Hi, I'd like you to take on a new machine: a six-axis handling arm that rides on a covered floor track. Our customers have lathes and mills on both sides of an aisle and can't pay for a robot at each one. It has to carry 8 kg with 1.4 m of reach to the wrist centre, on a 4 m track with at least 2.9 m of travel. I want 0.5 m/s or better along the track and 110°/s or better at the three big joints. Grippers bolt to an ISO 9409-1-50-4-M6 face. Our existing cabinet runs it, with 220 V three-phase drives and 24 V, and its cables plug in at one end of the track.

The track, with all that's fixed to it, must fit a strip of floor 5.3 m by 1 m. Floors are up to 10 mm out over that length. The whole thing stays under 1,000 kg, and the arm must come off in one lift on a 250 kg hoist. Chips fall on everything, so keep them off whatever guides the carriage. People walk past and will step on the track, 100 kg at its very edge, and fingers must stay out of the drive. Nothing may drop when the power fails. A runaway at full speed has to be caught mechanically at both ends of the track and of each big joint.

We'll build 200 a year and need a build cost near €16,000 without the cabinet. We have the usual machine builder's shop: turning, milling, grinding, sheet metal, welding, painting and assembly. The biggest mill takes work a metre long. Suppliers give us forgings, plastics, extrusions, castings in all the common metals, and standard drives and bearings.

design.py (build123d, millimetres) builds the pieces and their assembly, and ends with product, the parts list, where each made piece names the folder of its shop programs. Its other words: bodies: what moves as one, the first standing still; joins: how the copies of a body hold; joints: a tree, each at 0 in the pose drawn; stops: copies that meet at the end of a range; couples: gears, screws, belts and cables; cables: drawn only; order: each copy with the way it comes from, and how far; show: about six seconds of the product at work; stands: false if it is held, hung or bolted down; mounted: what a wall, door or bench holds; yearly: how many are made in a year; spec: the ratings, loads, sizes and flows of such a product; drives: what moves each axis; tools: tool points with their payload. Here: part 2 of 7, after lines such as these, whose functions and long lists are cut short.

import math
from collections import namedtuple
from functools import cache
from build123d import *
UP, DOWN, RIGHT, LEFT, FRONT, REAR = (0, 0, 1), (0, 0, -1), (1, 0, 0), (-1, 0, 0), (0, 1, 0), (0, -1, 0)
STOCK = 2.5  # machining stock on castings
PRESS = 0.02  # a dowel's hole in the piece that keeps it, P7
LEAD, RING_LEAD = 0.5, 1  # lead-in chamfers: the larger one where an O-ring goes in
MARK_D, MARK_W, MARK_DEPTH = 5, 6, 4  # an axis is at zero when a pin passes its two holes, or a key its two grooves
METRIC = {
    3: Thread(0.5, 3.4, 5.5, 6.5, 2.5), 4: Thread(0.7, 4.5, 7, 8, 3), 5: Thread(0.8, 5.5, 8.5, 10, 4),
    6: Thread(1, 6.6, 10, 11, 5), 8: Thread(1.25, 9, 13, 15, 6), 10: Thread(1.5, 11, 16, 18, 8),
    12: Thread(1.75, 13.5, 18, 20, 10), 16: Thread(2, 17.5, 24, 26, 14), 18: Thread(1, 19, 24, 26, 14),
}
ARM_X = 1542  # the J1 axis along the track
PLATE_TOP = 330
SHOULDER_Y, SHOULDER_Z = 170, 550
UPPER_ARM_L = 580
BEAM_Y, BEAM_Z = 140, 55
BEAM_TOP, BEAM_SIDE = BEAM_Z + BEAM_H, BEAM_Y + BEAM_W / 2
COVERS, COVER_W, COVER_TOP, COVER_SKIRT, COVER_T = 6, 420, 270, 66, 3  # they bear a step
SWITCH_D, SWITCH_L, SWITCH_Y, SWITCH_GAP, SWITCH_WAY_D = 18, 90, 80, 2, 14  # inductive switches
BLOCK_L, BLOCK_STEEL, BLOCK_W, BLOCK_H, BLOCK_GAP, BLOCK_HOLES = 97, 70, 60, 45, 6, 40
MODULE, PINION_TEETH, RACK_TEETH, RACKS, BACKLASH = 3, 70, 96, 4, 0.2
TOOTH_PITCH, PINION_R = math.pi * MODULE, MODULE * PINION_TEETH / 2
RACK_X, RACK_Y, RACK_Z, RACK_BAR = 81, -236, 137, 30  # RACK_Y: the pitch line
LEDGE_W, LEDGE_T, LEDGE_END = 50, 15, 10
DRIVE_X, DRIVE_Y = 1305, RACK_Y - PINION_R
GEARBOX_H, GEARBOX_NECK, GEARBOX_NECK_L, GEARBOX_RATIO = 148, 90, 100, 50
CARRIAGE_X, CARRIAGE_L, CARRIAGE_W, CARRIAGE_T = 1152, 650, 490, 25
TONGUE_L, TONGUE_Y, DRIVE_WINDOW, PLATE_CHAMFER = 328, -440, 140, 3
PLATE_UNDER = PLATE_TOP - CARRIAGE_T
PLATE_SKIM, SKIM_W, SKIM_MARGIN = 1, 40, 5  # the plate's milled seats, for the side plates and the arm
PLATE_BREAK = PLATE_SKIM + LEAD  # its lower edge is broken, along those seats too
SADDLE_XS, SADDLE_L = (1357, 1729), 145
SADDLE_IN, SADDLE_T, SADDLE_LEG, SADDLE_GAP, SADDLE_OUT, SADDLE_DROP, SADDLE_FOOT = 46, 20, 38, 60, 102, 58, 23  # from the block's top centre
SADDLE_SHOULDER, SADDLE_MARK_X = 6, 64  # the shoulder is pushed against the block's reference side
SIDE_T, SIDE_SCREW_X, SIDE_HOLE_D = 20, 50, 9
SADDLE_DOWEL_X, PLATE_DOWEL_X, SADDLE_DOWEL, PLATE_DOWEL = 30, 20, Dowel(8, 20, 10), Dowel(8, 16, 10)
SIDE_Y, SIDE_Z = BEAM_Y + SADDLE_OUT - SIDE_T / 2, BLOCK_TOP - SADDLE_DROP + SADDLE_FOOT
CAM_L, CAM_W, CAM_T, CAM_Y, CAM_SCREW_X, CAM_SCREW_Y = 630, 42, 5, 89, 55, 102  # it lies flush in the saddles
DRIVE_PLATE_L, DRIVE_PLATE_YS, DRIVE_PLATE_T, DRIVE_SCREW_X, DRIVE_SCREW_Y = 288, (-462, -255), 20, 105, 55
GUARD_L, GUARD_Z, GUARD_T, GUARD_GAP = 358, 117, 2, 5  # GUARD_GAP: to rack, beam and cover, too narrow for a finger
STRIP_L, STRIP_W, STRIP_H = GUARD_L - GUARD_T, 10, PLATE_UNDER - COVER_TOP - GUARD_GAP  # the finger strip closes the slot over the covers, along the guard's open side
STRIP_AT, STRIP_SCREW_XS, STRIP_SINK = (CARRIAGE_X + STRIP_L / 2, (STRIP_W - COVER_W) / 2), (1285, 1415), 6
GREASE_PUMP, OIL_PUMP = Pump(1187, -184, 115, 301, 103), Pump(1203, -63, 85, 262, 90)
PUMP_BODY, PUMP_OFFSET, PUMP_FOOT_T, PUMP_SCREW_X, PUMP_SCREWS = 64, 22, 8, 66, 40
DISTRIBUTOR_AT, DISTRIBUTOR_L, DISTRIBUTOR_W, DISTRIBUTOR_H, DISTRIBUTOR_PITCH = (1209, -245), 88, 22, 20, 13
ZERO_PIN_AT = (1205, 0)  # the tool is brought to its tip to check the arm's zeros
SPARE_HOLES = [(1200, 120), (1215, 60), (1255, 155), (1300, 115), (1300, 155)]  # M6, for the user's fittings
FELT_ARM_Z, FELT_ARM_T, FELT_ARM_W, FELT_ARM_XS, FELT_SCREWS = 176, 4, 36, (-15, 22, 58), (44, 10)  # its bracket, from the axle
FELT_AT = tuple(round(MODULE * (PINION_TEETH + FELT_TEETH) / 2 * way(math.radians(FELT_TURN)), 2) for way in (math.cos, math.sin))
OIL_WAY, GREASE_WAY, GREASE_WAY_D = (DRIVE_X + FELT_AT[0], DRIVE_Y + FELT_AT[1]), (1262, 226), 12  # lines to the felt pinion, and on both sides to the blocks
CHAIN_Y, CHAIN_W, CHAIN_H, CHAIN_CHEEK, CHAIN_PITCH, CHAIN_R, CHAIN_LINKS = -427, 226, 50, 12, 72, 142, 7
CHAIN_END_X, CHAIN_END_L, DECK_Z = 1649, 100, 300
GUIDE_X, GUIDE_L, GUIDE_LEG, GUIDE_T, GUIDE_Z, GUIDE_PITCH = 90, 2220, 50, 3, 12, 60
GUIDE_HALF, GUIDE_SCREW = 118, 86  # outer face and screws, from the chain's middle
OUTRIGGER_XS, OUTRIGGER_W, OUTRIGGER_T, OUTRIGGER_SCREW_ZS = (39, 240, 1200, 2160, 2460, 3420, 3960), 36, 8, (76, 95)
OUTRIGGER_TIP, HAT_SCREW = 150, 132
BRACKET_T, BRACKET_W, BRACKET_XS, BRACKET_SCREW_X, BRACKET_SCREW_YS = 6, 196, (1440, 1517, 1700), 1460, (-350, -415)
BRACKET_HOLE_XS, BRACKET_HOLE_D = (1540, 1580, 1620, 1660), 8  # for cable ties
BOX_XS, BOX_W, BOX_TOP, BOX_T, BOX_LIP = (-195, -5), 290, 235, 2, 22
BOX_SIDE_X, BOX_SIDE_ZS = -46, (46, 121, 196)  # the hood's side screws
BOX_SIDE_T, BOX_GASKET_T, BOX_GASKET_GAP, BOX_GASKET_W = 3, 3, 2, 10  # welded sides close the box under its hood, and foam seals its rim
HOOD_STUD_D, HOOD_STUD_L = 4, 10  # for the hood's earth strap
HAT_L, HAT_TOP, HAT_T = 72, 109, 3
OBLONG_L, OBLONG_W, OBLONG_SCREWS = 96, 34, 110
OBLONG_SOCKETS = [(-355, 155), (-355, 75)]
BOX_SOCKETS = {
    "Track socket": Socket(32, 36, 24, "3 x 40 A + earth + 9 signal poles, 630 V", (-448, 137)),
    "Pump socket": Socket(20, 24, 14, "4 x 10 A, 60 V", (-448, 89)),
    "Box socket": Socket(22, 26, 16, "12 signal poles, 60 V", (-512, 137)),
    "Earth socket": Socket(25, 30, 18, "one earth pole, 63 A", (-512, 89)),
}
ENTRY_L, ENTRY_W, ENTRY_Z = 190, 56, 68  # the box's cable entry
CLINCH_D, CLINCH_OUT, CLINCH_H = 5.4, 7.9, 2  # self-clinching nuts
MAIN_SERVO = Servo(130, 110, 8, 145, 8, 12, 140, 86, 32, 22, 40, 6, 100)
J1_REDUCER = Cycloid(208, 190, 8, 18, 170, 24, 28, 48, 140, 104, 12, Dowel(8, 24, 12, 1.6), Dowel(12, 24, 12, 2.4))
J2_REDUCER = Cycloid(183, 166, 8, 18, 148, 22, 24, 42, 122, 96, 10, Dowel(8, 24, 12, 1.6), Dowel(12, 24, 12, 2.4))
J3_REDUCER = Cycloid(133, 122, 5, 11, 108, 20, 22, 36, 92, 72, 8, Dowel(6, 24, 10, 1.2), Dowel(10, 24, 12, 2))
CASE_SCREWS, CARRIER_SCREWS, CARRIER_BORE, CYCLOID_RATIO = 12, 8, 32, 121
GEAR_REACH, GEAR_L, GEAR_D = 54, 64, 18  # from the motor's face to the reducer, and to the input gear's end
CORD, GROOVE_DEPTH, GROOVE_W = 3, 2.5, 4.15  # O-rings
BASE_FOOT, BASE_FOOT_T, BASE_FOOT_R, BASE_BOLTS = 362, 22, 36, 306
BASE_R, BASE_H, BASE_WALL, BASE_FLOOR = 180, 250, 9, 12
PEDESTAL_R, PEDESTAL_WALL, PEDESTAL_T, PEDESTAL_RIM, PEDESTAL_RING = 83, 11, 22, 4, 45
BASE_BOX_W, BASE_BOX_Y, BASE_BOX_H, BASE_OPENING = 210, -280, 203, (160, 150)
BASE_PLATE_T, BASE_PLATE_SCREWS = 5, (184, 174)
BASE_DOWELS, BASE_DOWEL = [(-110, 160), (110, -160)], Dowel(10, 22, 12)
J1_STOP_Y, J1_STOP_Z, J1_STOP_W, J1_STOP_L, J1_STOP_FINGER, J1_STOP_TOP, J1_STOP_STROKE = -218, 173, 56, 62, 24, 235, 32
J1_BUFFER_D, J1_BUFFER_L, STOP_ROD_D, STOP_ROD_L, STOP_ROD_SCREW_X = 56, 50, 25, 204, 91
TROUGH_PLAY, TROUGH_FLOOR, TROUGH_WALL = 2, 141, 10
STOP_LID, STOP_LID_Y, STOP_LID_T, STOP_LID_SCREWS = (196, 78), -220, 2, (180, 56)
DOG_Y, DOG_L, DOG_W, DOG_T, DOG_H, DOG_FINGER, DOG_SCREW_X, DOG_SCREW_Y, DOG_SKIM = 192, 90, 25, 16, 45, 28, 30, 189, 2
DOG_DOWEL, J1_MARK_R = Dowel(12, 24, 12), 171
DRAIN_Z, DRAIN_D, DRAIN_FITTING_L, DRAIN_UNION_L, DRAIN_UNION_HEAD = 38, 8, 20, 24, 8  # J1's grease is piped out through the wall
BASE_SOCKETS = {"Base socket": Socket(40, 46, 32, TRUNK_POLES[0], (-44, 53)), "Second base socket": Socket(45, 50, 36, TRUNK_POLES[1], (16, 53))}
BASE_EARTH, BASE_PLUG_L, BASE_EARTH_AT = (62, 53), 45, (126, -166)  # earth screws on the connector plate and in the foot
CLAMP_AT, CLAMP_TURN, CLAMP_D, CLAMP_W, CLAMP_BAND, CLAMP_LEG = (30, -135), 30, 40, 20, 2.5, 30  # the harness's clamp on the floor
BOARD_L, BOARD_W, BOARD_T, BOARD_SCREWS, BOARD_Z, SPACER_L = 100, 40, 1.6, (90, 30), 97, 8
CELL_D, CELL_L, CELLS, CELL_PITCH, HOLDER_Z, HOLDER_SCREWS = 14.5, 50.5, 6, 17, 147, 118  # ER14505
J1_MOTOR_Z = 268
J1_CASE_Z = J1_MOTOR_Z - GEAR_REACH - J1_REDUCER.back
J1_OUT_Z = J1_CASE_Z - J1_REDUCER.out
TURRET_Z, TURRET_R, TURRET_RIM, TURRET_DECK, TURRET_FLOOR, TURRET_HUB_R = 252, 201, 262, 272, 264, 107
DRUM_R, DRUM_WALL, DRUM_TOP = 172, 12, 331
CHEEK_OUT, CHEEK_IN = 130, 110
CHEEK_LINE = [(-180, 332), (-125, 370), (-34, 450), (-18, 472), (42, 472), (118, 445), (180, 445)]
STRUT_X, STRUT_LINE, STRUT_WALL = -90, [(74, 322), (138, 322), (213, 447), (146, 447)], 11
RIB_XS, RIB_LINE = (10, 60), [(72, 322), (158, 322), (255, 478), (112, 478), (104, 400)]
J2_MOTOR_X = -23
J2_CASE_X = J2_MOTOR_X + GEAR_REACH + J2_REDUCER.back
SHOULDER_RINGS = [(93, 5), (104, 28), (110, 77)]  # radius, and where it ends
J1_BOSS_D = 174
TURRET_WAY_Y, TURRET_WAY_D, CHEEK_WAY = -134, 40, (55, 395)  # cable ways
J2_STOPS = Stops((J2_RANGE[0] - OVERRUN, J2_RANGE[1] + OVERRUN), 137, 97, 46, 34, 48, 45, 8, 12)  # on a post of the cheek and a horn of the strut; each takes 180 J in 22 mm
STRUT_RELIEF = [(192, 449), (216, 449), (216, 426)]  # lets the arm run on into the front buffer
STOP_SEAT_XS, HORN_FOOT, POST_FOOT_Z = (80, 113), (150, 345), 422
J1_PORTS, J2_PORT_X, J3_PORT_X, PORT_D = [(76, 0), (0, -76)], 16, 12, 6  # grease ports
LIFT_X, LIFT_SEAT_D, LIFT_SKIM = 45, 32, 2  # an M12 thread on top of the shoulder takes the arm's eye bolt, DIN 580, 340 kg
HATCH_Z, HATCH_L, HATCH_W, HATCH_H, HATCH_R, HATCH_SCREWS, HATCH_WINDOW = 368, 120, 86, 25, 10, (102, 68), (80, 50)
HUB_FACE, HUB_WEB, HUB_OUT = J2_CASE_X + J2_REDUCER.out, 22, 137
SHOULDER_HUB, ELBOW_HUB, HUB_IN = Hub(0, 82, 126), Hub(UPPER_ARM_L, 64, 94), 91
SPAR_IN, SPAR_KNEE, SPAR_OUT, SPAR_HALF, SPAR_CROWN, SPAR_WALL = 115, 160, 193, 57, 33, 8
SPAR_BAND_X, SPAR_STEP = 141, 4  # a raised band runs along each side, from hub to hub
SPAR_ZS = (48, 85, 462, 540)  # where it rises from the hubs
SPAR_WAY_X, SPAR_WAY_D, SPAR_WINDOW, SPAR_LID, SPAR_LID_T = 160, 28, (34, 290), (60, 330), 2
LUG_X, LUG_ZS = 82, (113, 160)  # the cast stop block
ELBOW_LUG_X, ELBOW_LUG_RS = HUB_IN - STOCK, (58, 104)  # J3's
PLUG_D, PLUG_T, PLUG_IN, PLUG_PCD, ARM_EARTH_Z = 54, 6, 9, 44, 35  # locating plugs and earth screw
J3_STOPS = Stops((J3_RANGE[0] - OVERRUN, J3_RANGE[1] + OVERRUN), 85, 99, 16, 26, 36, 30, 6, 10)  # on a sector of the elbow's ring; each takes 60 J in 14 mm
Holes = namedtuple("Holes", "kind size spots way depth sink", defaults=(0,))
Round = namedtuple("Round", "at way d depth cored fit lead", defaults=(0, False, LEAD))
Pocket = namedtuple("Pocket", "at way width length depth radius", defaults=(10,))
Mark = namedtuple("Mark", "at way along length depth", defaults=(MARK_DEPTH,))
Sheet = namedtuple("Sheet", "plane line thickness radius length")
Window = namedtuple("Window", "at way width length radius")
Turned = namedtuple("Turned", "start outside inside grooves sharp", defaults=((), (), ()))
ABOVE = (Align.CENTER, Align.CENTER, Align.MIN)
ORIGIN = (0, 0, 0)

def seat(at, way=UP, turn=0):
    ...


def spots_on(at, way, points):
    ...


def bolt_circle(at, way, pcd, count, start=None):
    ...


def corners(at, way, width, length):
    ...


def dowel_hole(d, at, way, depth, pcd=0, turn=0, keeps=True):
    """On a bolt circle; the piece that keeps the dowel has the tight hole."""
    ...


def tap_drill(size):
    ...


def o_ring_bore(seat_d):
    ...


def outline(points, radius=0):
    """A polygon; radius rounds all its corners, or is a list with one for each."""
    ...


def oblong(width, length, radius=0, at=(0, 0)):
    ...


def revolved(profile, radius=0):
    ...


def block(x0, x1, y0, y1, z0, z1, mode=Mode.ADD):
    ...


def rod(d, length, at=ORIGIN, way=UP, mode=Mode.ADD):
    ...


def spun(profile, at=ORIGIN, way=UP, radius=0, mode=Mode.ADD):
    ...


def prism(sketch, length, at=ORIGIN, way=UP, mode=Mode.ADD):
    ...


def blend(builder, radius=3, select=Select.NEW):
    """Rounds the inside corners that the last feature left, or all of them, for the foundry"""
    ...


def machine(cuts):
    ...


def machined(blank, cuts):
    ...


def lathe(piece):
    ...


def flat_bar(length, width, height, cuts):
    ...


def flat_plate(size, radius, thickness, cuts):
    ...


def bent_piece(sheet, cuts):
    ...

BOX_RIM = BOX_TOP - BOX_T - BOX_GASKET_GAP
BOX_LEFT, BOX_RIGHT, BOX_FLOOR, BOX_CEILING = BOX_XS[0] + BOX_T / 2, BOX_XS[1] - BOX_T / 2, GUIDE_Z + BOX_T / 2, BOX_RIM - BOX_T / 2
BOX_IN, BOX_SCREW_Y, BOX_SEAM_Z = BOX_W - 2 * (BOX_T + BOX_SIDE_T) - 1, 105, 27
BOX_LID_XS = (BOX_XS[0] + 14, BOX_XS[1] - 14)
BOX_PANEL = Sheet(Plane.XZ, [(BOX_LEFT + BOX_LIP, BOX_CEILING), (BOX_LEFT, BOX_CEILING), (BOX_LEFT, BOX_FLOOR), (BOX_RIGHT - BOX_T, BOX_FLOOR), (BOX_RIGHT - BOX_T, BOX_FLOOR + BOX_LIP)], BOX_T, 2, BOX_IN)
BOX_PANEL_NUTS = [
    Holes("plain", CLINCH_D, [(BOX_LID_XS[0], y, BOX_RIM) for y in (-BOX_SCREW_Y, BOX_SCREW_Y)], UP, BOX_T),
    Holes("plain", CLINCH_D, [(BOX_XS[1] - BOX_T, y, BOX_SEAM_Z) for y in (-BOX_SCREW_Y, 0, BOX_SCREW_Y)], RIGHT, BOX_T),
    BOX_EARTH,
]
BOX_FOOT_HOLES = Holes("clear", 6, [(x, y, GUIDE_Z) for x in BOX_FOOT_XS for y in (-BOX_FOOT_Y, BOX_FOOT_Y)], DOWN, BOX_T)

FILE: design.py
BOX_PANEL_CUTS = [
    *[Window((BOX_XS[0], y - CHAIN_Y, z), LEFT, OBLONG_L, OBLONG_W, 2) for y, z in OBLONG_SOCKETS],
    Holes("clear", 4, [(BOX_XS[0], y - CHAIN_Y + side * OBLONG_SCREWS / 2, z) for y, z in OBLONG_SOCKETS for side in (-1, 1)], LEFT, BOX_T),
    *[Holes("plain", socket.d + 0.5, [(BOX_XS[0], socket.at[0] - CHAIN_Y, socket.at[1])], LEFT, BOX_T) for socket in BOX_SOCKETS.values()],
    *BOX_PANEL_NUTS,
    BOX_FOOT_HOLES,
]
BOX_BACK = Sheet(Plane.XZ, [(BOX_RIGHT - BOX_LIP, BOX_CEILING), (BOX_RIGHT, BOX_CEILING), (BOX_RIGHT, BOX_FLOOR), (HAT_L, BOX_FLOOR)], BOX_T, 2, BOX_IN)
LEAD_WAY = (BOX_XS[1], HAT_SCREW - 5, 60)
BOX_BACK_NUTS = [Holes("plain", CLINCH_D, [(BOX_LID_XS[1], y, BOX_RIM) for y in (-BOX_SCREW_Y, BOX_SCREW_Y)], UP, BOX_T)]
BOX_BACK_CUTS = [
    Holes("clear", 4, [(BOX_XS[1], y, BOX_SEAM_Z) for y in (-BOX_SCREW_Y, 0, BOX_SCREW_Y)], RIGHT, BOX_T),
    Holes("clear", 6, [(OUTRIGGER_XS[0], y, GUIDE_Z + BOX_T) for y in (-HAT_SCREW, HAT_SCREW)], UP, BOX_T),
    *BOX_BACK_NUTS,
    Window((BOX_XS[1], 0, ENTRY_Z), RIGHT, ENTRY_L, ENTRY_W, 10),
    Holes("plain", SWITCH_WAY_D, [LEAD_WAY], RIGHT, BOX_T),  # for the switches' leads and the frame's earth
]
HOOD_HALF = (BOX_W - BOX_T) / 2
BOX_HOOD = Sheet(Plane.YZ, [(-HOOD_HALF, GUIDE_Z), (-HOOD_HALF, BOX_TOP - BOX_T / 2), (HOOD_HALF, BOX_TOP - BOX_T / 2), (HOOD_HALF, GUIDE_Z)], BOX_T, 2, BOX_XS[1] - BOX_XS[0])
HOOD_SCREW_HOLES = [
    Holes("clear", 4, corners((0, 0, BOX_TOP), UP, BOX_LID_XS[1] - BOX_LID_XS[0], 2 * BOX_SCREW_Y), UP, BOX_T),
    *[Holes("clear", 4, [(BOX_SIDE_X - sum(BOX_XS) / 2, way[1] * BOX_W / 2, z) for z in BOX_SIDE_ZS], way, BOX_T) for way in (FRONT, REAR)],
]
HOOD_STUD_HOLE = Holes("plain", HOOD_STUD_D, [(0, 0, BOX_TOP)], UP, BOX_T)
BOX_HOOD_CUTS = [*HOOD_SCREW_HOLES, HOOD_STUD_HOLE]
BOX_SIDE_CUTS = [Holes("tap through", 4, [(BOX_SIDE_X, z, BOX_SIDE_T) for z in BOX_SIDE_ZS], UP, BOX_SIDE_T)]
HAT_HALF = [(BOX_IN / 2 + BOX_SIDE_T, HAT_T / 2), (GUIDE_HALF + HAT_T / 2, HAT_T / 2), (GUIDE_HALF + HAT_T / 2, HAT_TOP - GUIDE_Z - BOX_T - HAT_T / 2)]
HAT = Sheet(Plane.YZ, [(-y, z) for y, z in HAT_HALF] + HAT_HALF[::-1], HAT_T, 3, HAT_L)
HAT_CUTS = [Holes("clear", 6, [(0, y, HAT_T) for y in (-HAT_SCREW, HAT_SCREW)], UP, HAT_T)]


def make_box_panel():
    return bent_piece(BOX_PANEL, BOX_PANEL_CUTS)


def make_box_back():
    return bent_piece(BOX_BACK, BOX_BACK_CUTS)


def make_box_hood():
    return bent_piece(BOX_HOOD, BOX_HOOD_CUTS)


@cache
def make_box_side():
    left, right = BOX_XS
    with BuildPart() as side:
        prism(outline([(left, GUIDE_Z), (right, GUIDE_Z), (right, BOX_RIM), (left, BOX_RIM)], [2 * BOX_T, 1, 2 * BOX_T, 2 * BOX_T]), BOX_SIDE_T)
        machine(BOX_SIDE_CUTS)
    return side.part


def make_box_gasket():
    """It is stuck under the hood, and squeezed by a third."""
    length, width = BOX_RIGHT - BOX_LEFT, BOX_IN + 2 * BOX_SIDE_T
    with BuildPart() as gasket:
        with BuildSketch():
            add(oblong(length - BOX_T, width, 2))
            add(oblong(length - 2 * BOX_LIP, width - 2 * BOX_GASKET_W, 5), mode=Mode.SUBTRACT)
            with GridLocations(BOX_LID_XS[1] - BOX_LID_XS[0], 2 * BOX_SCREW_Y, 2, 2):
                Circle(METRIC[4].clear / 2, mode=Mode.SUBTRACT)
        extrude(amount=BOX_GASKET_T)
    return gasket.part


def make_cable_duct():
    return bent_piece(HAT, HAT_CUTS)


# ---------------------------------------------------------------- Carriage

SIDE_SCREW_XS, SADDLE_SIDE = (-SIDE_SCREW_X, 0, SIDE_SCREW_X), SIDE_Y - BEAM_Y
SIDE_DOWEL_XS, SADDLE_CUT = (-SADDLE_DOWEL_X, SADDLE_DOWEL_X), 90
SADDLE_BLOCK_HOLES = Holes("clear", 8, corners((0, 0, SADDLE_T), UP, BLOCK_HOLES, BLOCK_HOLES), UP, SADDLE_T, 9)
SADDLE_SIDE_HOLES = Holes("clear", 8, [(x, SADDLE_SIDE, -SADDLE_DROP) for x in SIDE_SCREW_XS], DOWN, SADDLE_FOOT, 9)
SADDLE_CUTS = [
    Pocket((0, SADDLE_LEG - SADDLE_CUT / 2, -SADDLE_DROP), DOWN, SADDLE_L + 4, SADDLE_CUT, SADDLE_DROP - SADDLE_SHOULDER, 1),  # beside the block
    Pocket((0, (BLOCK_W - SADDLE_CUT) / 2, -SADDLE_SHOULDER), DOWN, SADDLE_L + 4, SADDLE_CUT, SADDLE_SHOULDER, 1),  # its seat and shoulder
    Pocket((0, SADDLE_GAP + 40, SADDLE_T), UP, SADDLE_L + 4, 80, SADDLE_T + SADDLE_DROP - SADDLE_FOOT, 1),  # round the cover's skirt
    Pocket((0, CAM_Y + CAM_W / 2 - BEAM_Y - 40, SADDLE_T), UP, SADDLE_L + 4, 80, CAM_T, 1),  # for the cam strip
    SADDLE_BLOCK_HOLES,
    SADDLE_SIDE_HOLES,
    Holes("ream", SADDLE_DOWEL.d, [(x, SADDLE_SIDE, SADDLE_FOOT - SADDLE_DROP) for x in SIDE_DOWEL_XS], UP, SADDLE_DOWEL.length - SADDLE_DOWEL.depth + 1),
    Holes("tap", 5, [(x, CAM_SCREW_Y - BEAM_Y, SADDLE_T - CAM_T) for x in (-CAM_SCREW_X, CAM_SCREW_X)], UP, 9),
    Mark((SADDLE_MARK_X, (SADDLE_LEG + SADDLE_OUT) / 2, -SADDLE_DROP), DOWN, FRONT, SADDLE_OUT - SADDLE_LEG + 2 * MARK_W, 12),  # meets the rail seats' marks
]


@cache
def make_saddle():
    with BuildPart() as saddle:
        block(-SADDLE_L / 2, SADDLE_L / 2, -SADDLE_IN, SADDLE_OUT, -SADDLE_DROP, SADDLE_T)
        machine(SADDLE_CUTS)
    return saddle.part


SIDE_H = PLATE_UNDER + PLATE_SKIM - SIDE_Z
SIDE_PLATE_CUTS = [
    *[Holes("tap", 8, [(x, 0, z) for x in SIDE_SCREW_XS], way, 19) for z, way in ((0, DOWN), (SIDE_H, UP))],
    Holes("ream", SADDLE_DOWEL.d - PRESS, [(x, 0, 0) for x in SIDE_DOWEL_XS], DOWN, SADDLE_DOWEL.depth),
    Holes("ream", PLATE_DOWEL.d, [(PLATE_DOWEL_X, 0, SIDE_H)], UP, PLATE_DOWEL.length - PLATE_DOWEL.depth + 1),
    Holes("plain", SIDE_HOLE_D, [(x, SIDE_T / 2, SIDE_H / 2) for x in SIDE_SCREW_XS], FRONT, SIDE_T),
]


@cache
def make_side_plate():
    with BuildPart() as plate:
        Box(SADDLE_L, SIDE_T, SIDE_H, align=ABOVE)
        machine(SIDE_PLATE_CUTS)
    return plate.part


CAM_X = CARRIAGE_X + CARRIAGE_L / 2
CAM_STRIP_CUTS = [Holes("sunk", 5, [(x + side * CAM_SCREW_X - CAM_X, CAM_SCREW_Y - CAM_Y, CAM_T) for x in SADDLE_XS for side in (-1, 1)], UP, CAM_T)]


def make_cam_strip():
    with BuildPart() as strip:
        prism(oblong(CAM_L, CAM_W, 5), CAM_T)
        machine(CAM_STRIP_CUTS)
    return strip.part


def on_plate(points, z=CARRIAGE_T):
    """Places along the track, in the carriage plate's coordinates: from the J1 axis on its underside."""
    return [(x - ARM_X, y, z) for x, y in points]


DRIVE_SCREW_SPOTS = [(x, y) for x, y, _ in corners((DRIVE_X, DRIVE_Y, 0), UP, 2 * DRIVE_SCREW_X, 2 * DRIVE_SCREW_Y)]
PUMP_SCREW_SPOTS = [(pump.x + PUMP_SCREW_X, pump.y + side * PUMP_SCREWS / 2) for pump in (GREASE_PUMP, OIL_PUMP) for side in (-1, 1)]
ARM_SEAT_Z = CARRIAGE_T - PLATE_SKIM
# The front rail is the master: only its side plates are dowelled to the plate. The rear ones find their place, and are tightened last, from above
PLATE_SCREW_HOLES = Holes("clear", 8, on_plate([(x + dx, y) for x in SADDLE_XS for dx in SIDE_SCREW_XS for y in (-SIDE_Y, SIDE_Y)]), UP, CARRIAGE_T, 9)
STRIP_SCREW_HOLES = Holes("clear", 5, on_plate([(x, STRIP_AT[1]) for x in STRIP_SCREW_XS]), UP, CARRIAGE_T, STRIP_SINK)
CARRIAGE_PLATE_CUTS = [
    *[Pocket((CAM_X - ARM_X, y, 0), DOWN, CARRIAGE_L + 4, SKIM_W, PLATE_SKIM, 1) for y in (-SIDE_Y, SIDE_Y)],
    Pocket((0, 0, CARRIAGE_T), UP, BASE_FOOT + 2 * SKIM_MARGIN, BASE_FOOT + 2 * SKIM_MARGIN, PLATE_SKIM, BASE_FOOT_R),
    Pocket((0, BASE_BOX_Y + 50, CARRIAGE_T), UP, BASE_BOX_W + 2 * SKIM_MARGIN, 120, PLATE_SKIM),
    PLATE_SCREW_HOLES,
    Holes("ream", PLATE_DOWEL.d - PRESS, on_plate([(x - PLATE_DOWEL_X, -SIDE_Y) for x in SADDLE_XS], PLATE_SKIM), DOWN, PLATE_DOWEL.depth),
    Holes("ream", BASE_DOWEL.d - PRESS, [(x, y, ARM_SEAT_Z) for x, y in BASE_DOWELS], UP, BASE_DOWEL.depth),
    Holes("tap through", 16, corners((0, 0, ARM_SEAT_Z), UP, BASE_BOLTS, BASE_BOLTS), UP, ARM_SEAT_Z),
    Holes("plain", 13.5, on_plate(DRIVE_SCREW_SPOTS), UP, CARRIAGE_T),  # with play to set the mesh
    Holes("tap", 8, on_plate(PUMP_SCREW_SPOTS), UP, 14),
    Holes("tap", 8, on_plate([(BRACKET_SCREW_X, y) for y in BRACKET_SCREW_YS]), UP, 14),
    Holes("tap", 5, on_plate([(DISTRIBUTOR_AT[0] + side * (DISTRIBUTOR_L / 2 - 6), DISTRIBUTOR_AT[1]) for side in (-1, 1)]), UP, 12),
    Holes("tap", 10, on_plate([ZERO_PIN_AT]), UP, 14),
    Holes("tap", 6, on_plate(SPARE_HOLES), UP, 12),
    Holes("plain", 8, on_plate([OIL_WAY]), UP, CARRIAGE_T),
    STRIP_SCREW_HOLES,
    Holes("plain", GREASE_WAY_D, on_plate([GREASE_WAY, (GREASE_WAY[0], -GREASE_WAY[1])]), UP, CARRIAGE_T),
]


def carriage_plate_blank():
    left, half = CARRIAGE_X - ARM_X, CARRIAGE_W / 2
    edge = [(left, TONGUE_Y), (left + TONGUE_L, TONGUE_Y), (left + TONGUE_L, -half), (left + CARRIAGE_L, -half), (left + CARRIAGE_L, half), (left, half)]
    with BuildPart() as plate:
        prism(outline(edge, [8, 8, 12, 4, 4, 8]), CARRIAGE_T)
        prism(oblong(DRIVE_WINDOW, DRIVE_WINDOW, 12, (DRIVE_X - ARM_X, DRIVE_Y)), CARRIAGE_T, mode=Mode.SUBTRACT)
    return plate.part


def make_carriage_plate():
    with BuildPart() as plate:
        add(carriage_plate_blank())
        chamfer(plate.faces().sort_by(Axis.Z)[-1].outer_wire().edges(), PLATE_CHAMFER)
        chamfer(plate.faces().sort_by(Axis.Z)[0].outer_wire().edges(), PLATE_BREAK)
        chamfer([edge for face in plate.faces().filter_by(Plane.XY) for edge in face.inner_wires().edges()], LEAD)  # round the window
        machine(CARRIAGE_PLATE_CUTS)
    return plate.part


# The drive plate and the guard, from the pinion's axis under the carriage plate
DRIVE_LEFT, DRIVE_OUT, DRIVE_IN = CARRIAGE_X - DRIVE_X, DRIVE_PLATE_YS[0] - DRIVE_Y, DRIVE_PLATE_YS[1] - DRIVE_Y
GUARD_SCREW_XS, GUARD_SCREW_YS, GUARD_SCREW_Z = (-125, 0, 110), (-80, 55), -DRIVE_PLATE_T / 2
DRIVE_PLATE_CUTS = [
    Round(ORIGIN, UP, GEARBOX_NECK, DRIVE_PLATE_T, GEARBOX_NECK - 4, True),
    Holes("tap through", 10, corners(ORIGIN, UP, 2 * DRIVE_SCREW_X, 2 * DRIVE_SCREW_Y), UP, DRIVE_PLATE_T),
    Holes("clear", 8, bolt_circle((0, 0, -DRIVE_PLATE_T), DOWN, MAIN_SERVO.pcd, 4), DOWN, DRIVE_PLATE_T),
    Holes("plain", 8, [(*FELT_AT, 0)], UP, DRIVE_PLATE_T),
    Holes("tap", 6, [(FELT_AT[0] + FELT_SCREWS[0], FELT_AT[1] + side * FELT_SCREWS[1], -DRIVE_PLATE_T) for side in (-1, 1)], DOWN, 12),
    Holes("tap", 5, [(x, DRIVE_OUT, GUARD_SCREW_Z) for x in GUARD_SCREW_XS], REAR, 10),
    Holes("tap", 5, [(DRIVE_LEFT, y, GUARD_SCREW_Z) for y in GUARD_SCREW_YS], LEFT, 10),
]


def make_drive_plate():
    with BuildPart() as plate:
        prism(oblong(DRIVE_PLATE_L, DRIVE_IN - DRIVE_OUT, 4, (DRIVE_LEFT + DRIVE_PLATE_L / 2, (DRIVE_IN + DRIVE_OUT) / 2)), -DRIVE_PLATE_T)
        machine(DRIVE_PLATE_CUTS)
    return plate.part


# The felt pinion's bracket, from the top of the axle's collar
FELT_ARM_H = PLATE_UNDER - DRIVE_PLATE_T - FELT_ARM_Z
FELT_ARM_ZS = (FELT_ARM_T / 2, FELT_ARM_H - FELT_ARM_T / 2)
FELT_ARM = Sheet(Plane.XZ, [(x, z) for k, z in enumerate(FELT_ARM_ZS) for x in FELT_ARM_XS[k:k + 2]], FELT_ARM_T, 4, FELT_ARM_W)
FELT_BRACKET_CUTS = [
    Holes("clear", 6, [(FELT_SCREWS[0], side * FELT_SCREWS[1], FELT_ARM_H - FELT_ARM_T) for side in (-1, 1)], DOWN, FELT_ARM_T),
    Holes("clear", 10, [(0, 0, FELT_ARM_T)], UP, FELT_ARM_T),
]


def make_felt_bracket():
    return bent_piece(FELT_ARM, FELT_BRACKET_CUTS)


GUARD_H = PLATE_UNDER - 1 - GUARD_Z
GUARD_LEFT, GUARD_OUT, GUARD_IN = DRIVE_LEFT - GUARD_T / 2, DRIVE_OUT - GUARD_T / 2, -BEAM_SIDE - GUARD_GAP - DRIVE_Y
GUARD = Sheet(Plane.XY.offset(-1 - GUARD_H / 2), [(GUARD_LEFT, GUARD_IN), (GUARD_LEFT, GUARD_OUT), (GUARD_LEFT + GUARD_L - GUARD_T, GUARD_OUT), (GUARD_LEFT + GUARD_L - GUARD_T, GUARD_IN)], GUARD_T, 2, GUARD_H)
GUARD_NOTCHES = [  # both ends pass round ledge, rack and cover: each notch's edge toward the pinion, its foot and its top
    (-BEAM_SIDE - LEDGE_W - GUARD_GAP, GUARD_Z - 20, RACK_Z + GUARD_GAP),
    (RACK_Y - MODULE - GUARD_GAP, RACK_Z - GUARD_GAP, RACK_Z + RACK_BAR + GUARD_GAP),
    (-COVER_W / 2 - GUARD_GAP, COVER_TOP - COVER_SKIRT - GUARD_GAP, PLATE_TOP),
]
GUARD_CUTS = [
    Holes("clear", 5, [(x, DRIVE_OUT - GUARD_T, GUARD_SCREW_Z) for x in GUARD_SCREW_XS], REAR, GUARD_T),
    Holes("clear", 5, [(DRIVE_LEFT - GUARD_T, y, GUARD_SCREW_Z) for y in GUARD_SCREW_YS], LEFT, GUARD_T),
    *[Window((x, GUARD_IN - 10, (low + high) / 2 - PLATE_UNDER), LEFT, 2 * (DRIVE_Y + GUARD_IN - 10 - y), high - low, 4) for x in (GUARD_LEFT, GUARD_LEFT + GUARD_L - GUARD_T) for y, low, high in GUARD_NOTCHES],
]


def make_pinion_guard():
    return bent_piece(GUARD, GUARD_CUTS)


def make_guard_floor():
    """Shuts the guard from below, and catches the pinion's oil"""
    left, out = DRIVE_LEFT - GUARD_T, DRIVE_OUT - GUARD_T
    with BuildPart() as floor:
        prism(oblong(GUARD_L, PINION_R - out, 2 * GUARD_T, (left + GUARD_L / 2, (PINION_R + out) / 2)), GUARD_T)
    return floor.part


def make_guard_lid():
    """Shuts the guard from above, beside the drive plate"""
    left, right, inner = DRIVE_LEFT + DRIVE_PLATE_L + GUARD_GAP, DRIVE_LEFT + GUARD_L - 2 * GUARD_T, GUARD_NOTCHES[-1][0] - DRIVE_Y
    with BuildPart() as lid:
        prism(oblong(right - left, inner - DRIVE_OUT, 2 * GUARD_T, ((left + right) / 2, (inner + DRIVE_OUT) / 2)), GUARD_T)
    return lid.part


FINGER_STRIP_CUTS = [Holes("tap", 5, [(x - STRIP_AT[0], 0, STRIP_H) for x in STRIP_SCREW_XS], UP, 13)]


def make_finger_strip():
    return flat_bar(STRIP_L, STRIP_W, STRIP_H, FINGER_STRIP_CUTS)


CHAIN_END_SCREWS = corners((CHAIN_END_X - 62, 0, DECK_Z), UP, 40, 150)
BRACKET = Sheet(Plane.XZ, [(BRACKET_XS[0], PLATE_TOP + BRACKET_T / 2), (BRACKET_XS[1], PLATE_TOP + BRACKET_T / 2), (BRACKET_XS[1], DECK_Z - BRACKET_T / 2), (BRACKET_XS[2], DECK_Z - BRACKET_T / 2)], BRACKET_T, 6, BRACKET_W)
BRACKET_CUTS = [
    Holes("clear", 8, [(BRACKET_SCREW_X, y - CHAIN_Y, PLATE_TOP + BRACKET_T) for y in BRACKET_SCREW_YS], UP, BRACKET_T),
    Holes("tap through", 6, CHAIN_END_SCREWS, UP, BRACKET_T),
    Holes("plain", BRACKET_HOLE_D, [(x, 0, DECK_Z) for x in BRACKET_HOLE_XS], UP, BRACKET_T),
]


def make_chain_bracket():
    return bent_piece(BRACKET, BRACKET_CUTS)


PIN_STUD, PIN_D, PIN_L, PIN_FLATS = 10, 16, 40, 13
ZERO_PIN = Turned(-12, [(PIN_STUD, 0), (PIN_D, PIN_L)], grooves=[(-3, 3, 7.6)])
ZERO_PIN_CUTS = [Pocket((0, side * (PIN_FLATS + 12) / 2, PIN_L), UP, PIN_D + 4, 12, 10, 1) for side in (-1, 1)]


def make_zero_pin():
    with BuildPart() as pin:
        lathe(ZERO_PIN)
        machine(ZERO_PIN_CUTS)
    return pin.part


# ---------------------------------------------------------------- Base

BASE_BOX_Z = BASE_BOX_H / 2
PEDESTAL_UNDER = J1_OUT_Z - PEDESTAL_T
BASE_BOX_HALF = round(BASE_BOX_W / 2 + 2 - (J1_STOP_Z + STOCK) * math.tan(math.radians(1)), 1)  # at the rod's height
BASE_EARTH_HOLE = Holes("tap", 6, [(*BASE_EARTH_AT, BASE_FOOT_T)], UP, 12)
CLAMP = seat((*CLAMP_AT, BASE_FLOOR), UP, CLAMP_TURN)

BASE_CUTS = [
    Pocket((0, -50, -STOCK), DOWN, BASE_FOOT + 24, BASE_FOOT + 124, STOCK),
    Holes("clear", J1_REDUCER.out_screw, bolt_circle((0, 0, PEDESTAL_UNDER - 6), DOWN, J1_REDUCER.out_pcd, CARRIER_SCREWS), DOWN, PEDESTAL_T + 6 + PEDESTAL_RIM + STOCK, 6),
    Holes("tap through", 10, [(0, 0, PEDESTAL_UNDER - 2)], DOWN, PEDESTAL_T + 2 + STOCK),  # drain
    Holes("ream", BASE_DOWEL.d, [(x, y, 0) for x, y in BASE_DOWELS], DOWN, BASE_DOWEL.depth),
    Round((0, 0, BASE_H + STOCK), UP, 2 * BASE_R + 10, STOCK, 2 * (BASE_R - BASE_WALL) - 24),
    Round((0, 0, J1_OUT_Z + PEDESTAL_RIM + STOCK), UP, 2 * PEDESTAL_R + 10, STOCK, J1_REDUCER.carrier - 20),
    Round((0, 0, J1_OUT_Z + PEDESTAL_RIM), UP, J1_REDUCER.carrier, PEDESTAL_RIM, 0, True),
    Holes("clear", 16, corners((0, 0, BASE_FOOT_T + 1), UP, BASE_BOLTS, BASE_BOLTS), UP, BASE_FOOT_T + 1, 3),
    Pocket((0, BASE_BOX_Y - STOCK, BASE_BOX_Z), REAR, BASE_BOX_W + 24, BASE_BOX_H + 30, STOCK),
    Holes("tap", 5, corners((0, BASE_BOX_Y, BASE_BOX_Z), REAR, *BASE_PLATE_SCREWS), REAR, 9),
    Round((0, 0, J1_OUT_Z), UP, o_ring_bore(PEDESTAL_RING) + 2 * CORD, GROOVE_DEPTH),  # an O-ring keeps the grease from the screw holes
    Holes("tap through", 6, [tuple((CLAMP * Pos(0, CLAMP_LEG, -BASE_FLOOR)).position)], DOWN, BASE_FLOOR),
    dowel_hole(J1_REDUCER.out_dowel.d, (0, 0, J1_OUT_Z), UP, J1_REDUCER.out_dowel.depth, J1_REDUCER.out_pcd),
    Holes("ream", MARK_D, [(J1_MARK_R, 0, BASE_H)], UP, 8),
    BASE_EARTH_HOLE,
    Holes("plain", STOP_ROD_D, [(BASE_BOX_HALF + 1, J1_STOP_Y, J1_STOP_Z)], RIGHT, 2 * BASE_BOX_HALF + 2),
    Holes("tap through", 8, [(STOP_ROD_SCREW_X, J1_STOP_Y, BASE_BOX_H)], UP, BASE_BOX_H - J1_STOP_Z - STOP_ROD_D / 2 + 2),
    Holes("tap", 4, corners((0, STOP_LID_Y, BASE_BOX_H), UP, *STOP_LID_SCREWS), UP, 9),
    Holes("plain", tap_drill(16), [(BASE_R, 0, DRAIN_Z)], RIGHT, BASE_R - PEDESTAL_R + PEDESTAL_WALL + 2),
    Holes("tap through", 16, [(BASE_R, 0, DRAIN_Z)], RIGHT, BASE_WALL + 2),
]


def drafted(width, length, radius, at, z0, z1, degrees=1):
    """A rounded block that narrows from z0 to z1."""
    lean = 2 * abs(z1 - z0) * math.tan(math.radians(degrees))
    with BuildPart() as solid:
        loft([Plane.XY.offset(z) * oblong(width - less, length - less, radius, at) for z, less in ((z0, 0), (z1, lean))], ruled=True)
    return solid.part


@cache
def base_room():
    top = BASE_H + STOCK
    with BuildPart() as box:
        prism(oblong(BASE_BOX_W - 28, BASE_BOX_H - 2 * BASE_FLOOR - 2, 12), 150, (0, BASE_BOX_Y + 14, BASE_BOX_Z + 1), FRONT)
        block(-BASE_R, BASE_R, BASE_BOX_Y, J1_STOP_Y + J1_STOP_L / 2 + TROUGH_PLAY + TROUGH_WALL, TROUGH_FLOOR - TROUGH_WALL, top, Mode.SUBTRACT)  # round the stop's trough
    with BuildPart() as room:
        spun([(PEDESTAL_R, BASE_FLOOR), (BASE_R - BASE_WALL, BASE_FLOOR), (BASE_R - BASE_WALL - 4.5, top + 1), (0, top + 1), (0, J1_OUT_Z + STOCK), (J1_REDUCER.carrier / 2 - 4, J1_OUT_Z + STOCK),
              (J1_REDUCER.carrier / 2 - 3, J1_OUT_Z + PEDESTAL_RIM + STOCK), (PEDESTAL_R - 3, J1_OUT_Z + PEDESTAL_RIM + STOCK)], radius=[6, 6, 0, 0, 0, 0, 0, 0])
        add(box.part)
    return room.part


def base_opening():
    with BuildPart() as opening:
        prism(oblong(*BASE_OPENING, 14), 30, (0, BASE_BOX_Y - 10, BASE_BOX_Z), FRONT)
    return opening.part


def pedestal_room():
    r = PEDESTAL_R - PEDESTAL_WALL
    return revolved([(0, -STOCK), (r, -STOCK), (r - 4, PEDESTAL_UNDER - 2), (0, PEDESTAL_UNDER - 2)], [0, 0, 4, 0])


@cache
def base_casting():
    top = BASE_H + STOCK
    with BuildPart() as base:
        spun([(0, -STOCK), (BASE_R, -STOCK), (BASE_R - 4.5, top), (0, top)])
        add(drafted(BASE_FOOT + 2, BASE_FOOT + 2, BASE_FOOT_R, (0, 0), -STOCK, BASE_FOOT_T, 2))
        add(drafted(BASE_BOX_W + 4, 200, 8, (0, BASE_BOX_Y + 80), -STOCK, BASE_BOX_H))
        block(-BASE_R, BASE_R, BASE_BOX_Y - 30, BASE_BOX_Y - STOCK, -10, top, Mode.SUBTRACT)
        add(drafted(J1_STOP_W + 2 * J1_BUFFER_L, J1_STOP_L + 2 * TROUGH_PLAY + 1, 5, (0, J1_STOP_Y), BASE_BOX_H, TROUGH_FLOOR), mode=Mode.SUBTRACT)
        add(base_room(), mode=Mode.SUBTRACT)
        add(pedestal_room(), mode=Mode.SUBTRACT)
        blend(base, select=Select.ALL)
        add(base_opening(), mode=Mode.SUBTRACT)
    return base.part


def make_base():
    return machined(base_casting(), BASE_CUTS)


# The stop block, from the rod's axis
STOP_BLOCK_TOP, STOP_BLOCK_STEP = J1_STOP_TOP - J1_STOP_Z, (J1_STOP_W - J1_STOP_FINGER) / 2 + 2
STOP_BLOCK_CUTS = [
    *[Pocket((side * (J1_STOP_FINGER + STOP_BLOCK_STEP) / 2, 0, STOP_BLOCK_TOP), UP, STOP_BLOCK_STEP, J1_STOP_L + 4, STOP_BLOCK_TOP - J1_BUFFER_D / 2, 1) for side in (-1, 1)],
    Holes("ream", STOP_ROD_D, [(J1_STOP_W / 2, 0, 0)], RIGHT, J1_STOP_W + 1),
]


def make_stop_block():
    with BuildPart() as stop:
        block(-J1_STOP_W / 2, J1_STOP_W / 2, -J1_STOP_L / 2, J1_STOP_L / 2, -J1_BUFFER_D / 2, STOP_BLOCK_TOP)
        machine(STOP_BLOCK_CUTS)
    return stop.part


STOP_LID_CUTS = [
    Holes("clear", 4, corners(ORIGIN, UP, *STOP_LID_SCREWS), UP, STOP_LID_T),
    Window((0, J1_STOP_Y - STOP_LID_Y, 0), UP, J1_STOP_FINGER + 2 * J1_STOP_STROKE, J1_STOP_L + 1, 1),  # keeps the finger upright
]


def make_stop_lid():
    return flat_plate(STOP_LID, 6, STOP_LID_T, STOP_LID_CUTS)


STOP_DOG_CUTS = [
    *[Pocket((side * (DOG_FINGER + DOG_L) / 2, 0, DOG_H), UP, DOG_L, 2 * DOG_W, DOG_H - DOG_T, 1) for side in (-1, 1)],
    dowel_hole(DOG_DOWEL.d, (0, DOG_Y - DOG_SCREW_Y, 0), DOWN, DOG_DOWEL.depth),
    Holes("clear", 8, [(x, DOG_Y - DOG_SCREW_Y, DOG_T) for x in (-DOG_SCREW_X, DOG_SCREW_X)], UP, DOG_T, 9),
]


def make_stop_dog():
    return flat_bar(DOG_L, DOG_W, DOG_H, STOP_DOG_CUTS)


# The connector plate lies in its own x and y, from the middle of its outer face; z points out of the base
BOARD_SPOTS = corners((0, BOARD_Z - BASE_BOX_Z, 0), UP, *BOARD_SCREWS)
CONNECTOR_PLATE_CUTS = [
    Holes("clear", 5, corners(ORIGIN, UP, *BASE_PLATE_SCREWS), UP, BASE_PLATE_T),
    *[Holes("plain", socket.d + 0.5, [(socket.at[0], socket.at[1] - BASE_BOX_Z, 0)], UP, BASE_PLATE_T) for socket in BASE_SOCKETS.values()],
    Holes("tap through", 3, BOARD_SPOTS, UP, BASE_PLATE_T),
    Holes("tap through", 4, [(side * HOLDER_SCREWS / 2, HOLDER_Z - BASE_BOX_Z, 0) for side in (-1, 1)], UP, BASE_PLATE_T),
    Holes("tap through", 5, [(BASE_EARTH[0], BASE_EARTH[1] - BASE_BOX_Z, 0)], UP, BASE_PLATE_T),  # earth screw
]


def make_connector_plate():
    return flat_plate((BASE_BOX_W - 4, BASE_BOX_H - 4), 6, BASE_PLATE_T, CONNECTOR_PLATE_CUTS)


def make_battery_board():
    with BuildPart() as board:
        Box(BOARD_L, BOARD_W, BOARD_T, align=ABOVE)
        with GridLocations(*BOARD_SCREWS, 2, 2):
            Hole(1.6)
    return board.part


# ---------------------------------------------------------------- Turret

J2_AT = (0, SHOULDER_Y, SHOULDER_Z)


def along_x(x, at=ORIGIN):
    return (x, at[1], at[2])


def reducer_cuts(reducer, servo, motor_at, case_at, way, insert=None):
    """The seats of a cycloidal reducer and of its motor, whose shaft points along way; insert is the diameter of the holes that take inserts for the case's screws."""
    back = tuple(-v for v in way)
    return [
        Round(case_at, way, reducer.spigot, reducer.back + 1, reducer.spigot - 2 * STOCK, True, RING_LEAD),
        Holes("ream" if insert else "tap", insert or reducer.screw, bolt_circle(case_at, way, reducer.pcd, CASE_SCREWS), way, reducer.tapped),
        dowel_hole(reducer.dowel.d, case_at, way, reducer.dowel.depth, reducer.pcd),
        Round(motor_at, back, servo.pilot, 14, servo.pilot - 2 * STOCK, True, RING_LEAD),
        Holes("tap", servo.screw, bolt_circle(motor_at, back, servo.pcd, 4), back, 15),
    ]


def beside_lug(stops, end, radius, back=0):
    """The (y, z) from the axis of a point on a buffer's seat, or back behind it; end is 0 or 1, and the lug points up at no angle."""
    angle, aside = math.radians(stops.angles[end]), (2 * end - 1) * (stops.lug_w / 2 + stops.buffer_l + back)
    return Vector(radius * math.sin(angle) + aside * math.cos(angle), radius * math.cos(angle) - aside * math.sin(angle))


def on_turret(end, radius, back=0):
    return tuple(beside_lug(J2_STOPS, end, radius, back) + J2_AT[1:])[:2]


def on_elbow(end, radius, back=0):
    y, z, _ = beside_lug(J3_STOPS, end, radius, back)
    return y, -z


def buffer_holes(stops, on):
    ways = [Vector(0, *on(end, 0)) - Vector(0, *on(end, 0, 1)) for end in (0, 1)]
    return [Holes("tap", stops.stud, [(stops.x, *on(end, stops.radius))], tuple(way), stops.stud_l + 1) for end, way in enumerate(ways)]


J2_BUFFER_HOLES = buffer_holes(J2_STOPS, on_turret)
SHOULDER_END, SHOULDER_TOP = SHOULDER_RINGS[-1][1], SHOULDER_Z + SHOULDER_RINGS[-1][0]
TURRET_PORTS = Holes("tap", 10, [*[(x, y, J1_MOTOR_Z) for x, y in J1_PORTS], (J2_PORT_X, SHOULDER_Y, SHOULDER_Z + SHOULDER_RINGS[1][0])], UP, 14)
TURRET_CUTS = [
    Round((0, 0, J1_CASE_Z - STOCK), DOWN, 2 * TURRET_HUB_R + 8, STOCK, J1_REDUCER.spigot - 16),
    Round((0, 0, J1_MOTOR_Z + STOCK), UP, J1_BOSS_D + 2, STOCK, MAIN_SERVO.pilot - 16),
    *reducer_cuts(J1_REDUCER, MAIN_SERVO, (0, 0, J1_MOTOR_Z), (0, 0, J1_CASE_Z), DOWN),
    Pocket((0, DOG_Y + 5, TURRET_Z), DOWN, DOG_L + 40, DOG_W + 14, DOG_SKIM, 9),
    Holes("tap through", 8, [(x, DOG_SCREW_Y, TURRET_Z + DOG_SKIM) for x in (-DOG_SCREW_X, DOG_SCREW_X)], DOWN, TURRET_DECK - TURRET_Z - DOG_SKIM),
    dowel_hole(DOG_DOWEL.d, (0, DOG_SCREW_Y, TURRET_Z + DOG_SKIM), DOWN, TURRET_DECK - TURRET_Z - DOG_SKIM, keeps=False),
    Holes("ream", MARK_D, [(J1_MARK_R, 0, TURRET_Z)], DOWN, TURRET_DECK - TURRET_Z + 1),
    Round(along_x(SHOULDER_END, J2_AT), RIGHT, J2_REDUCER.flange_d + 3, SHOULDER_END - J2_CASE_X, J2_REDUCER.spigot - 16),
    Round(along_x(J2_MOTOR_X - STOCK, J2_AT), LEFT, 2 * SHOULDER_RINGS[0][0] + 2, STOCK, MAIN_SERVO.pilot - 16),
    *reducer_cuts(J2_REDUCER, MAIN_SERVO, along_x(J2_MOTOR_X, J2_AT), along_x(J2_CASE_X, J2_AT), RIGHT),
    Holes("tap", 5, corners((-CHEEK_OUT, 0, HATCH_Z), LEFT, *HATCH_SCREWS), LEFT, 10),
    Mark((SHOULDER_END, SHOULDER_Y, SHOULDER_Z + SHOULDER_RINGS[-1][0] - 8), RIGHT, UP, 30),
    Round((LIFT_X, SHOULDER_Y, SHOULDER_TOP), UP, LIFT_SEAT_D, LIFT_SKIM),
    Holes("tap", 12, [(LIFT_X, SHOULDER_Y, SHOULDER_TOP - LIFT_SKIM)], UP, 22),
    *J2_BUFFER_HOLES,
    TURRET_PORTS,
    TURRET_PORTS._replace(kind="plain", size=PORT_D, depth=GEAR_REACH),
]


def reducer_room(reducer, servo):
    """The cored hollow between a motor, on z = 0, and its reducer."""
    case, chamber = GEAR_REACH + reducer.back, min(reducer.spigot, 128) / 2 - 4
    return [(0, -STOCK - 1), (servo.pilot / 2 - STOCK, -STOCK - 1), (servo.pilot / 2 - STOCK, 11), (chamber, 21), (chamber, GEAR_REACH - 1 - STOCK), (reducer.spigot / 2 - STOCK, GEAR_REACH - 1 - STOCK),
            (reducer.spigot / 2 - STOCK, case + STOCK), (reducer.flange_d / 2 - 1, case + STOCK), (reducer.flange_d / 2 - 1, case + reducer.flange + 1), (0, case + reducer.flange + 1)]


@cache
def turret_casting():
    rings = [(0, J2_MOTOR_X - STOCK), (SHOULDER_RINGS[0][0] - 6, J2_MOTOR_X - STOCK), (SHOULDER_RINGS[0][0], J2_MOTOR_X + 6)]
    for (r, x), (wider, _) in zip(SHOULDER_RINGS, SHOULDER_RINGS[1:]):
        rings += [(r, x), (wider - 3, x), (wider, x + 3)]
    rings += [(SHOULDER_RINGS[-1][0], SHOULDER_END - 3), (SHOULDER_RINGS[-1][0] - 3, SHOULDER_END), (0, SHOULDER_END)]
    with BuildPart() as drum:
        prism(outline([(-180, TURRET_Z), *CHEEK_LINE, (180, TURRET_Z)], [0, 0, 20, 10, 12, 30, 10, 0, 0]), 2 * CHEEK_OUT, (-CHEEK_OUT, 0, 0), RIGHT)
        rod(2 * DRUM_R, SHOULDER_Z, mode=Mode.INTERSECT)
        block(-CHEEK_IN, CHEEK_IN, -200, 200, DRUM_TOP, SHOULDER_Z, Mode.SUBTRACT)
    with BuildPart() as well:
        spun([(0, TURRET_FLOOR), (DRUM_R - DRUM_WALL, TURRET_FLOOR), (DRUM_R - DRUM_WALL, DRUM_TOP + 1), (0, DRUM_TOP + 1)], radius=[0, 5, 0, 0])
        block(-CHEEK_IN, CHEEK_IN, -200, 200, 0, SHOULDER_Z, Mode.INTERSECT)
        block(-200, 200, STRUT_LINE[0][0], 200, DRUM_TOP - STRUT_WALL, SHOULDER_Z, Mode.SUBTRACT)
    (rear, low), (front, _), (front_top, high), (rear_top, _) = STRUT_LINE
    inset, slope = STRUT_WALL * 1.15, (front_top - front) / (high - low)
    strut = [(rear, low), (rear, TURRET_DECK), (front - (low - TURRET_DECK) * slope, TURRET_DECK), (front_top, high), (rear_top, high)]
    hollow = [(rear + inset - 10 * slope, low - 10), (front - inset - 10 * slope, low - 10), (front_top - inset - 16 * slope, high - 16), (rear_top + inset - 16 * slope, high - 16)]
    near, far = (J2_STOPS.radius + side * (J2_STOPS.buffer_d / 2 + 2) for side in (-1, 1))
    horn = [HORN_FOOT, on_turret(1, far, 10), on_turret(1, far), on_turret(1, near), (rear_top + 20, high - 3)]
    post = [on_turret(0, near), on_turret(0, far), *((on_turret(0, r)[0], POST_FOOT_Z) for r in (far, near))]
    with BuildPart() as stop_post:
        prism(outline(post), STOP_SEAT_XS[1] - STOP_SEAT_XS[0], along_x(STOP_SEAT_XS[0]), RIGHT)
        chamfer(stop_post.edges().filter_by(Axis.Y).group_by(Axis.Z)[0].sort_by(Axis.X)[0], CHEEK_IN - STOP_SEAT_XS[0])
    with BuildPart() as turret:
        spun([(0, J1_CASE_Z - STOCK), (TURRET_HUB_R - 1, J1_CASE_Z - STOCK), (TURRET_HUB_R + 1, TURRET_Z), (TURRET_R, TURRET_Z), (TURRET_R - 0.5, TURRET_RIM), (TURRET_R - 16, TURRET_DECK), (0, TURRET_DECK)], radius=[0, 0, 5, 0, 0, 0, 0])
        add(drum.part)
        blend(turret)
        prism(outline(strut, [0, 0, 0, 6, 6]), CHEEK_OUT - STRUT_X, (STRUT_X, 0, 0), RIGHT)
        prism(outline(RIB_LINE), RIB_XS[1] - RIB_XS[0], (RIB_XS[0], 0, 0), RIGHT)
        blend(turret)
        spun(rings, J2_AT, RIGHT, [0, 0, 0, 2, 0, 0, 2, 0, 0, 0, 0, 0])
        prism(outline(horn), STOP_SEAT_XS[1] - STOP_SEAT_XS[0], along_x(STOP_SEAT_XS[0]), RIGHT)
        add(well.part, mode=Mode.SUBTRACT)
        prism(outline(hollow, [0, 0, 8, 8]), CHEEK_IN - STRUT_X - STRUT_WALL, (STRUT_X + STRUT_WALL, 0, 0), RIGHT, Mode.SUBTRACT)
        rod(J1_BOSS_D, J1_MOTOR_Z + STOCK - TURRET_Z, (0, 0, TURRET_Z))  # the J1 motor's boss
        blend(turret)
        add(stop_post.part)
        prism(outline(STRUT_RELIEF), CHEEK_OUT + 1 - STOP_SEAT_XS[1], along_x(STOP_SEAT_XS[1]), RIGHT, Mode.SUBTRACT)
        spun(reducer_room(J1_REDUCER, MAIN_SERVO), (0, 0, J1_MOTOR_Z), DOWN, mode=Mode.SUBTRACT)
        spun(reducer_room(J2_REDUCER, MAIN_SERVO), along_x(J2_MOTOR_X, J2_AT), RIGHT, mode=Mode.SUBTRACT)
        rod(TURRET_WAY_D, 30, (0, TURRET_WAY_Y, TURRET_Z - 5), mode=Mode.SUBTRACT)
        rod(TURRET_WAY_D, 30, (CHEEK_IN - 5, *CHEEK_WAY), RIGHT, Mode.SUBTRACT)
        prism(oblong(*HATCH_WINDOW, 10), 30, (-CHEEK_OUT - 5, 0, HATCH_Z), RIGHT, Mode.SUBTRACT)
    return turret.part


def make_turret():
    return machined(turret_casting(), TURRET_CUTS)


HATCH_EDGE = 4
HATCH_CUTS = [
    Pocket(ORIGIN, DOWN, HATCH_WINDOW[0] + 6, HATCH_WINDOW[1] + 20, HATCH_H - 4),  # the window behind it reaches the J1 plug
    Holes("clear", 5, corners((0, 0, HATCH_H), UP, *HATCH_SCREWS), UP, HATCH_H, 8),
]


def make_turret_hatch():
    with BuildPart() as hatch:
        prism(oblong(HATCH_L, HATCH_W, HATCH_R), HATCH_H)
        chamfer(hatch.edges().group_by(Axis.Z)[-1], HATCH_EDGE / 2)
        machine(HATCH_CUTS)
    return hatch.part


# ---------------------------------------------------------------- Upper arm

HUB_FLOOR = HUB_FACE + HUB_WEB
SPAR_MIDDLE = (SPAR_ZS[1] + SPAR_ZS[2]) / 2
SPAR_LID_SCREWS = [(u * (SPAR_LID[0] / 2 - 6), v * (SPAR_LID[1] / 2 - 8)) for u in (-1, 1) for v in (-1, 0, 1)]
LUGS = [(LUG_X, LUG_ZS), (ELBOW_LUG_X, [UPPER_ARM_L - r for r in ELBOW_LUG_RS[::-1]])]


def hub_cuts(hub, reducer):
    at = (0, 0, hub.z)
    return [
        Round(along_x(HUB_IN - STOCK, at), LEFT, 2 * hub.radius + 4, STOCK),
        Round(along_x(HUB_IN, at), LEFT, reducer.carrier, HUB_FACE - HUB_IN, 0, True),
        dowel_hole(reducer.out_dowel.d, along_x(HUB_FACE, at), LEFT, reducer.out_dowel.depth, reducer.out_pcd),
        Round(along_x(HUB_OUT + 2, at), RIGHT, hub.recess, HUB_OUT + 2 - HUB_FLOOR, CARRIER_BORE - 6),
        Round(along_x(HUB_FLOOR, at), RIGHT, CARRIER_BORE, HUB_WEB, 0, True),
        Holes("clear", reducer.out_screw, bolt_circle(along_x(HUB_FLOOR, at), RIGHT, reducer.out_pcd, CARRIER_SCREWS), RIGHT, HUB_WEB),
        Holes("tap", 5, bolt_circle(along_x(HUB_FLOOR, at), RIGHT, PLUG_PCD, 4), RIGHT, 12),
    ]


UPPER_ARM_CUTS = [
    *hub_cuts(SHOULDER_HUB, J2_REDUCER),
    *hub_cuts(ELBOW_HUB, J3_REDUCER),
    Pocket((SPAR_OUT + STOCK, 0, SPAR_MIDDLE), RIGHT, 2 * SPAR_CROWN + 24, SPAR_ZS[2] - SPAR_ZS[1] + 24, STOCK),
    Holes("tap", 4, spots_on((SPAR_OUT, 0, SPAR_MIDDLE), RIGHT, SPAR_LID_SCREWS), RIGHT, 7),
    *[Mark((x, 0, sum(zs) / 2), LEFT, UP, zs[1] - zs[0] + 2 * MARK_W) for x, zs in LUGS],
    Holes("tap", 5, [(HUB_FLOOR, 0, ARM_EARTH_Z)], RIGHT, 10),
]


def spar_section(inset, crown):
    flank = SPAR_HALF - SPAR_STEP
    root = [((SPAR_IN + inset, flank + 1 - inset), 5)] if inset else [((SPAR_IN, SPAR_HALF), 0), ((SPAR_BAND_X - 2, SPAR_HALF - 0.5), 2), ((SPAR_BAND_X, flank), 3)]
    half, radii = zip(*root, ((SPAR_KNEE - inset / 3, flank - 0.5 - inset), 16 - inset), ((crown, SPAR_CROWN - inset / 3), 4))
    return outline([*half, *((x, -y) for x, y in half[::-1])], [*radii, *radii[::-1]])
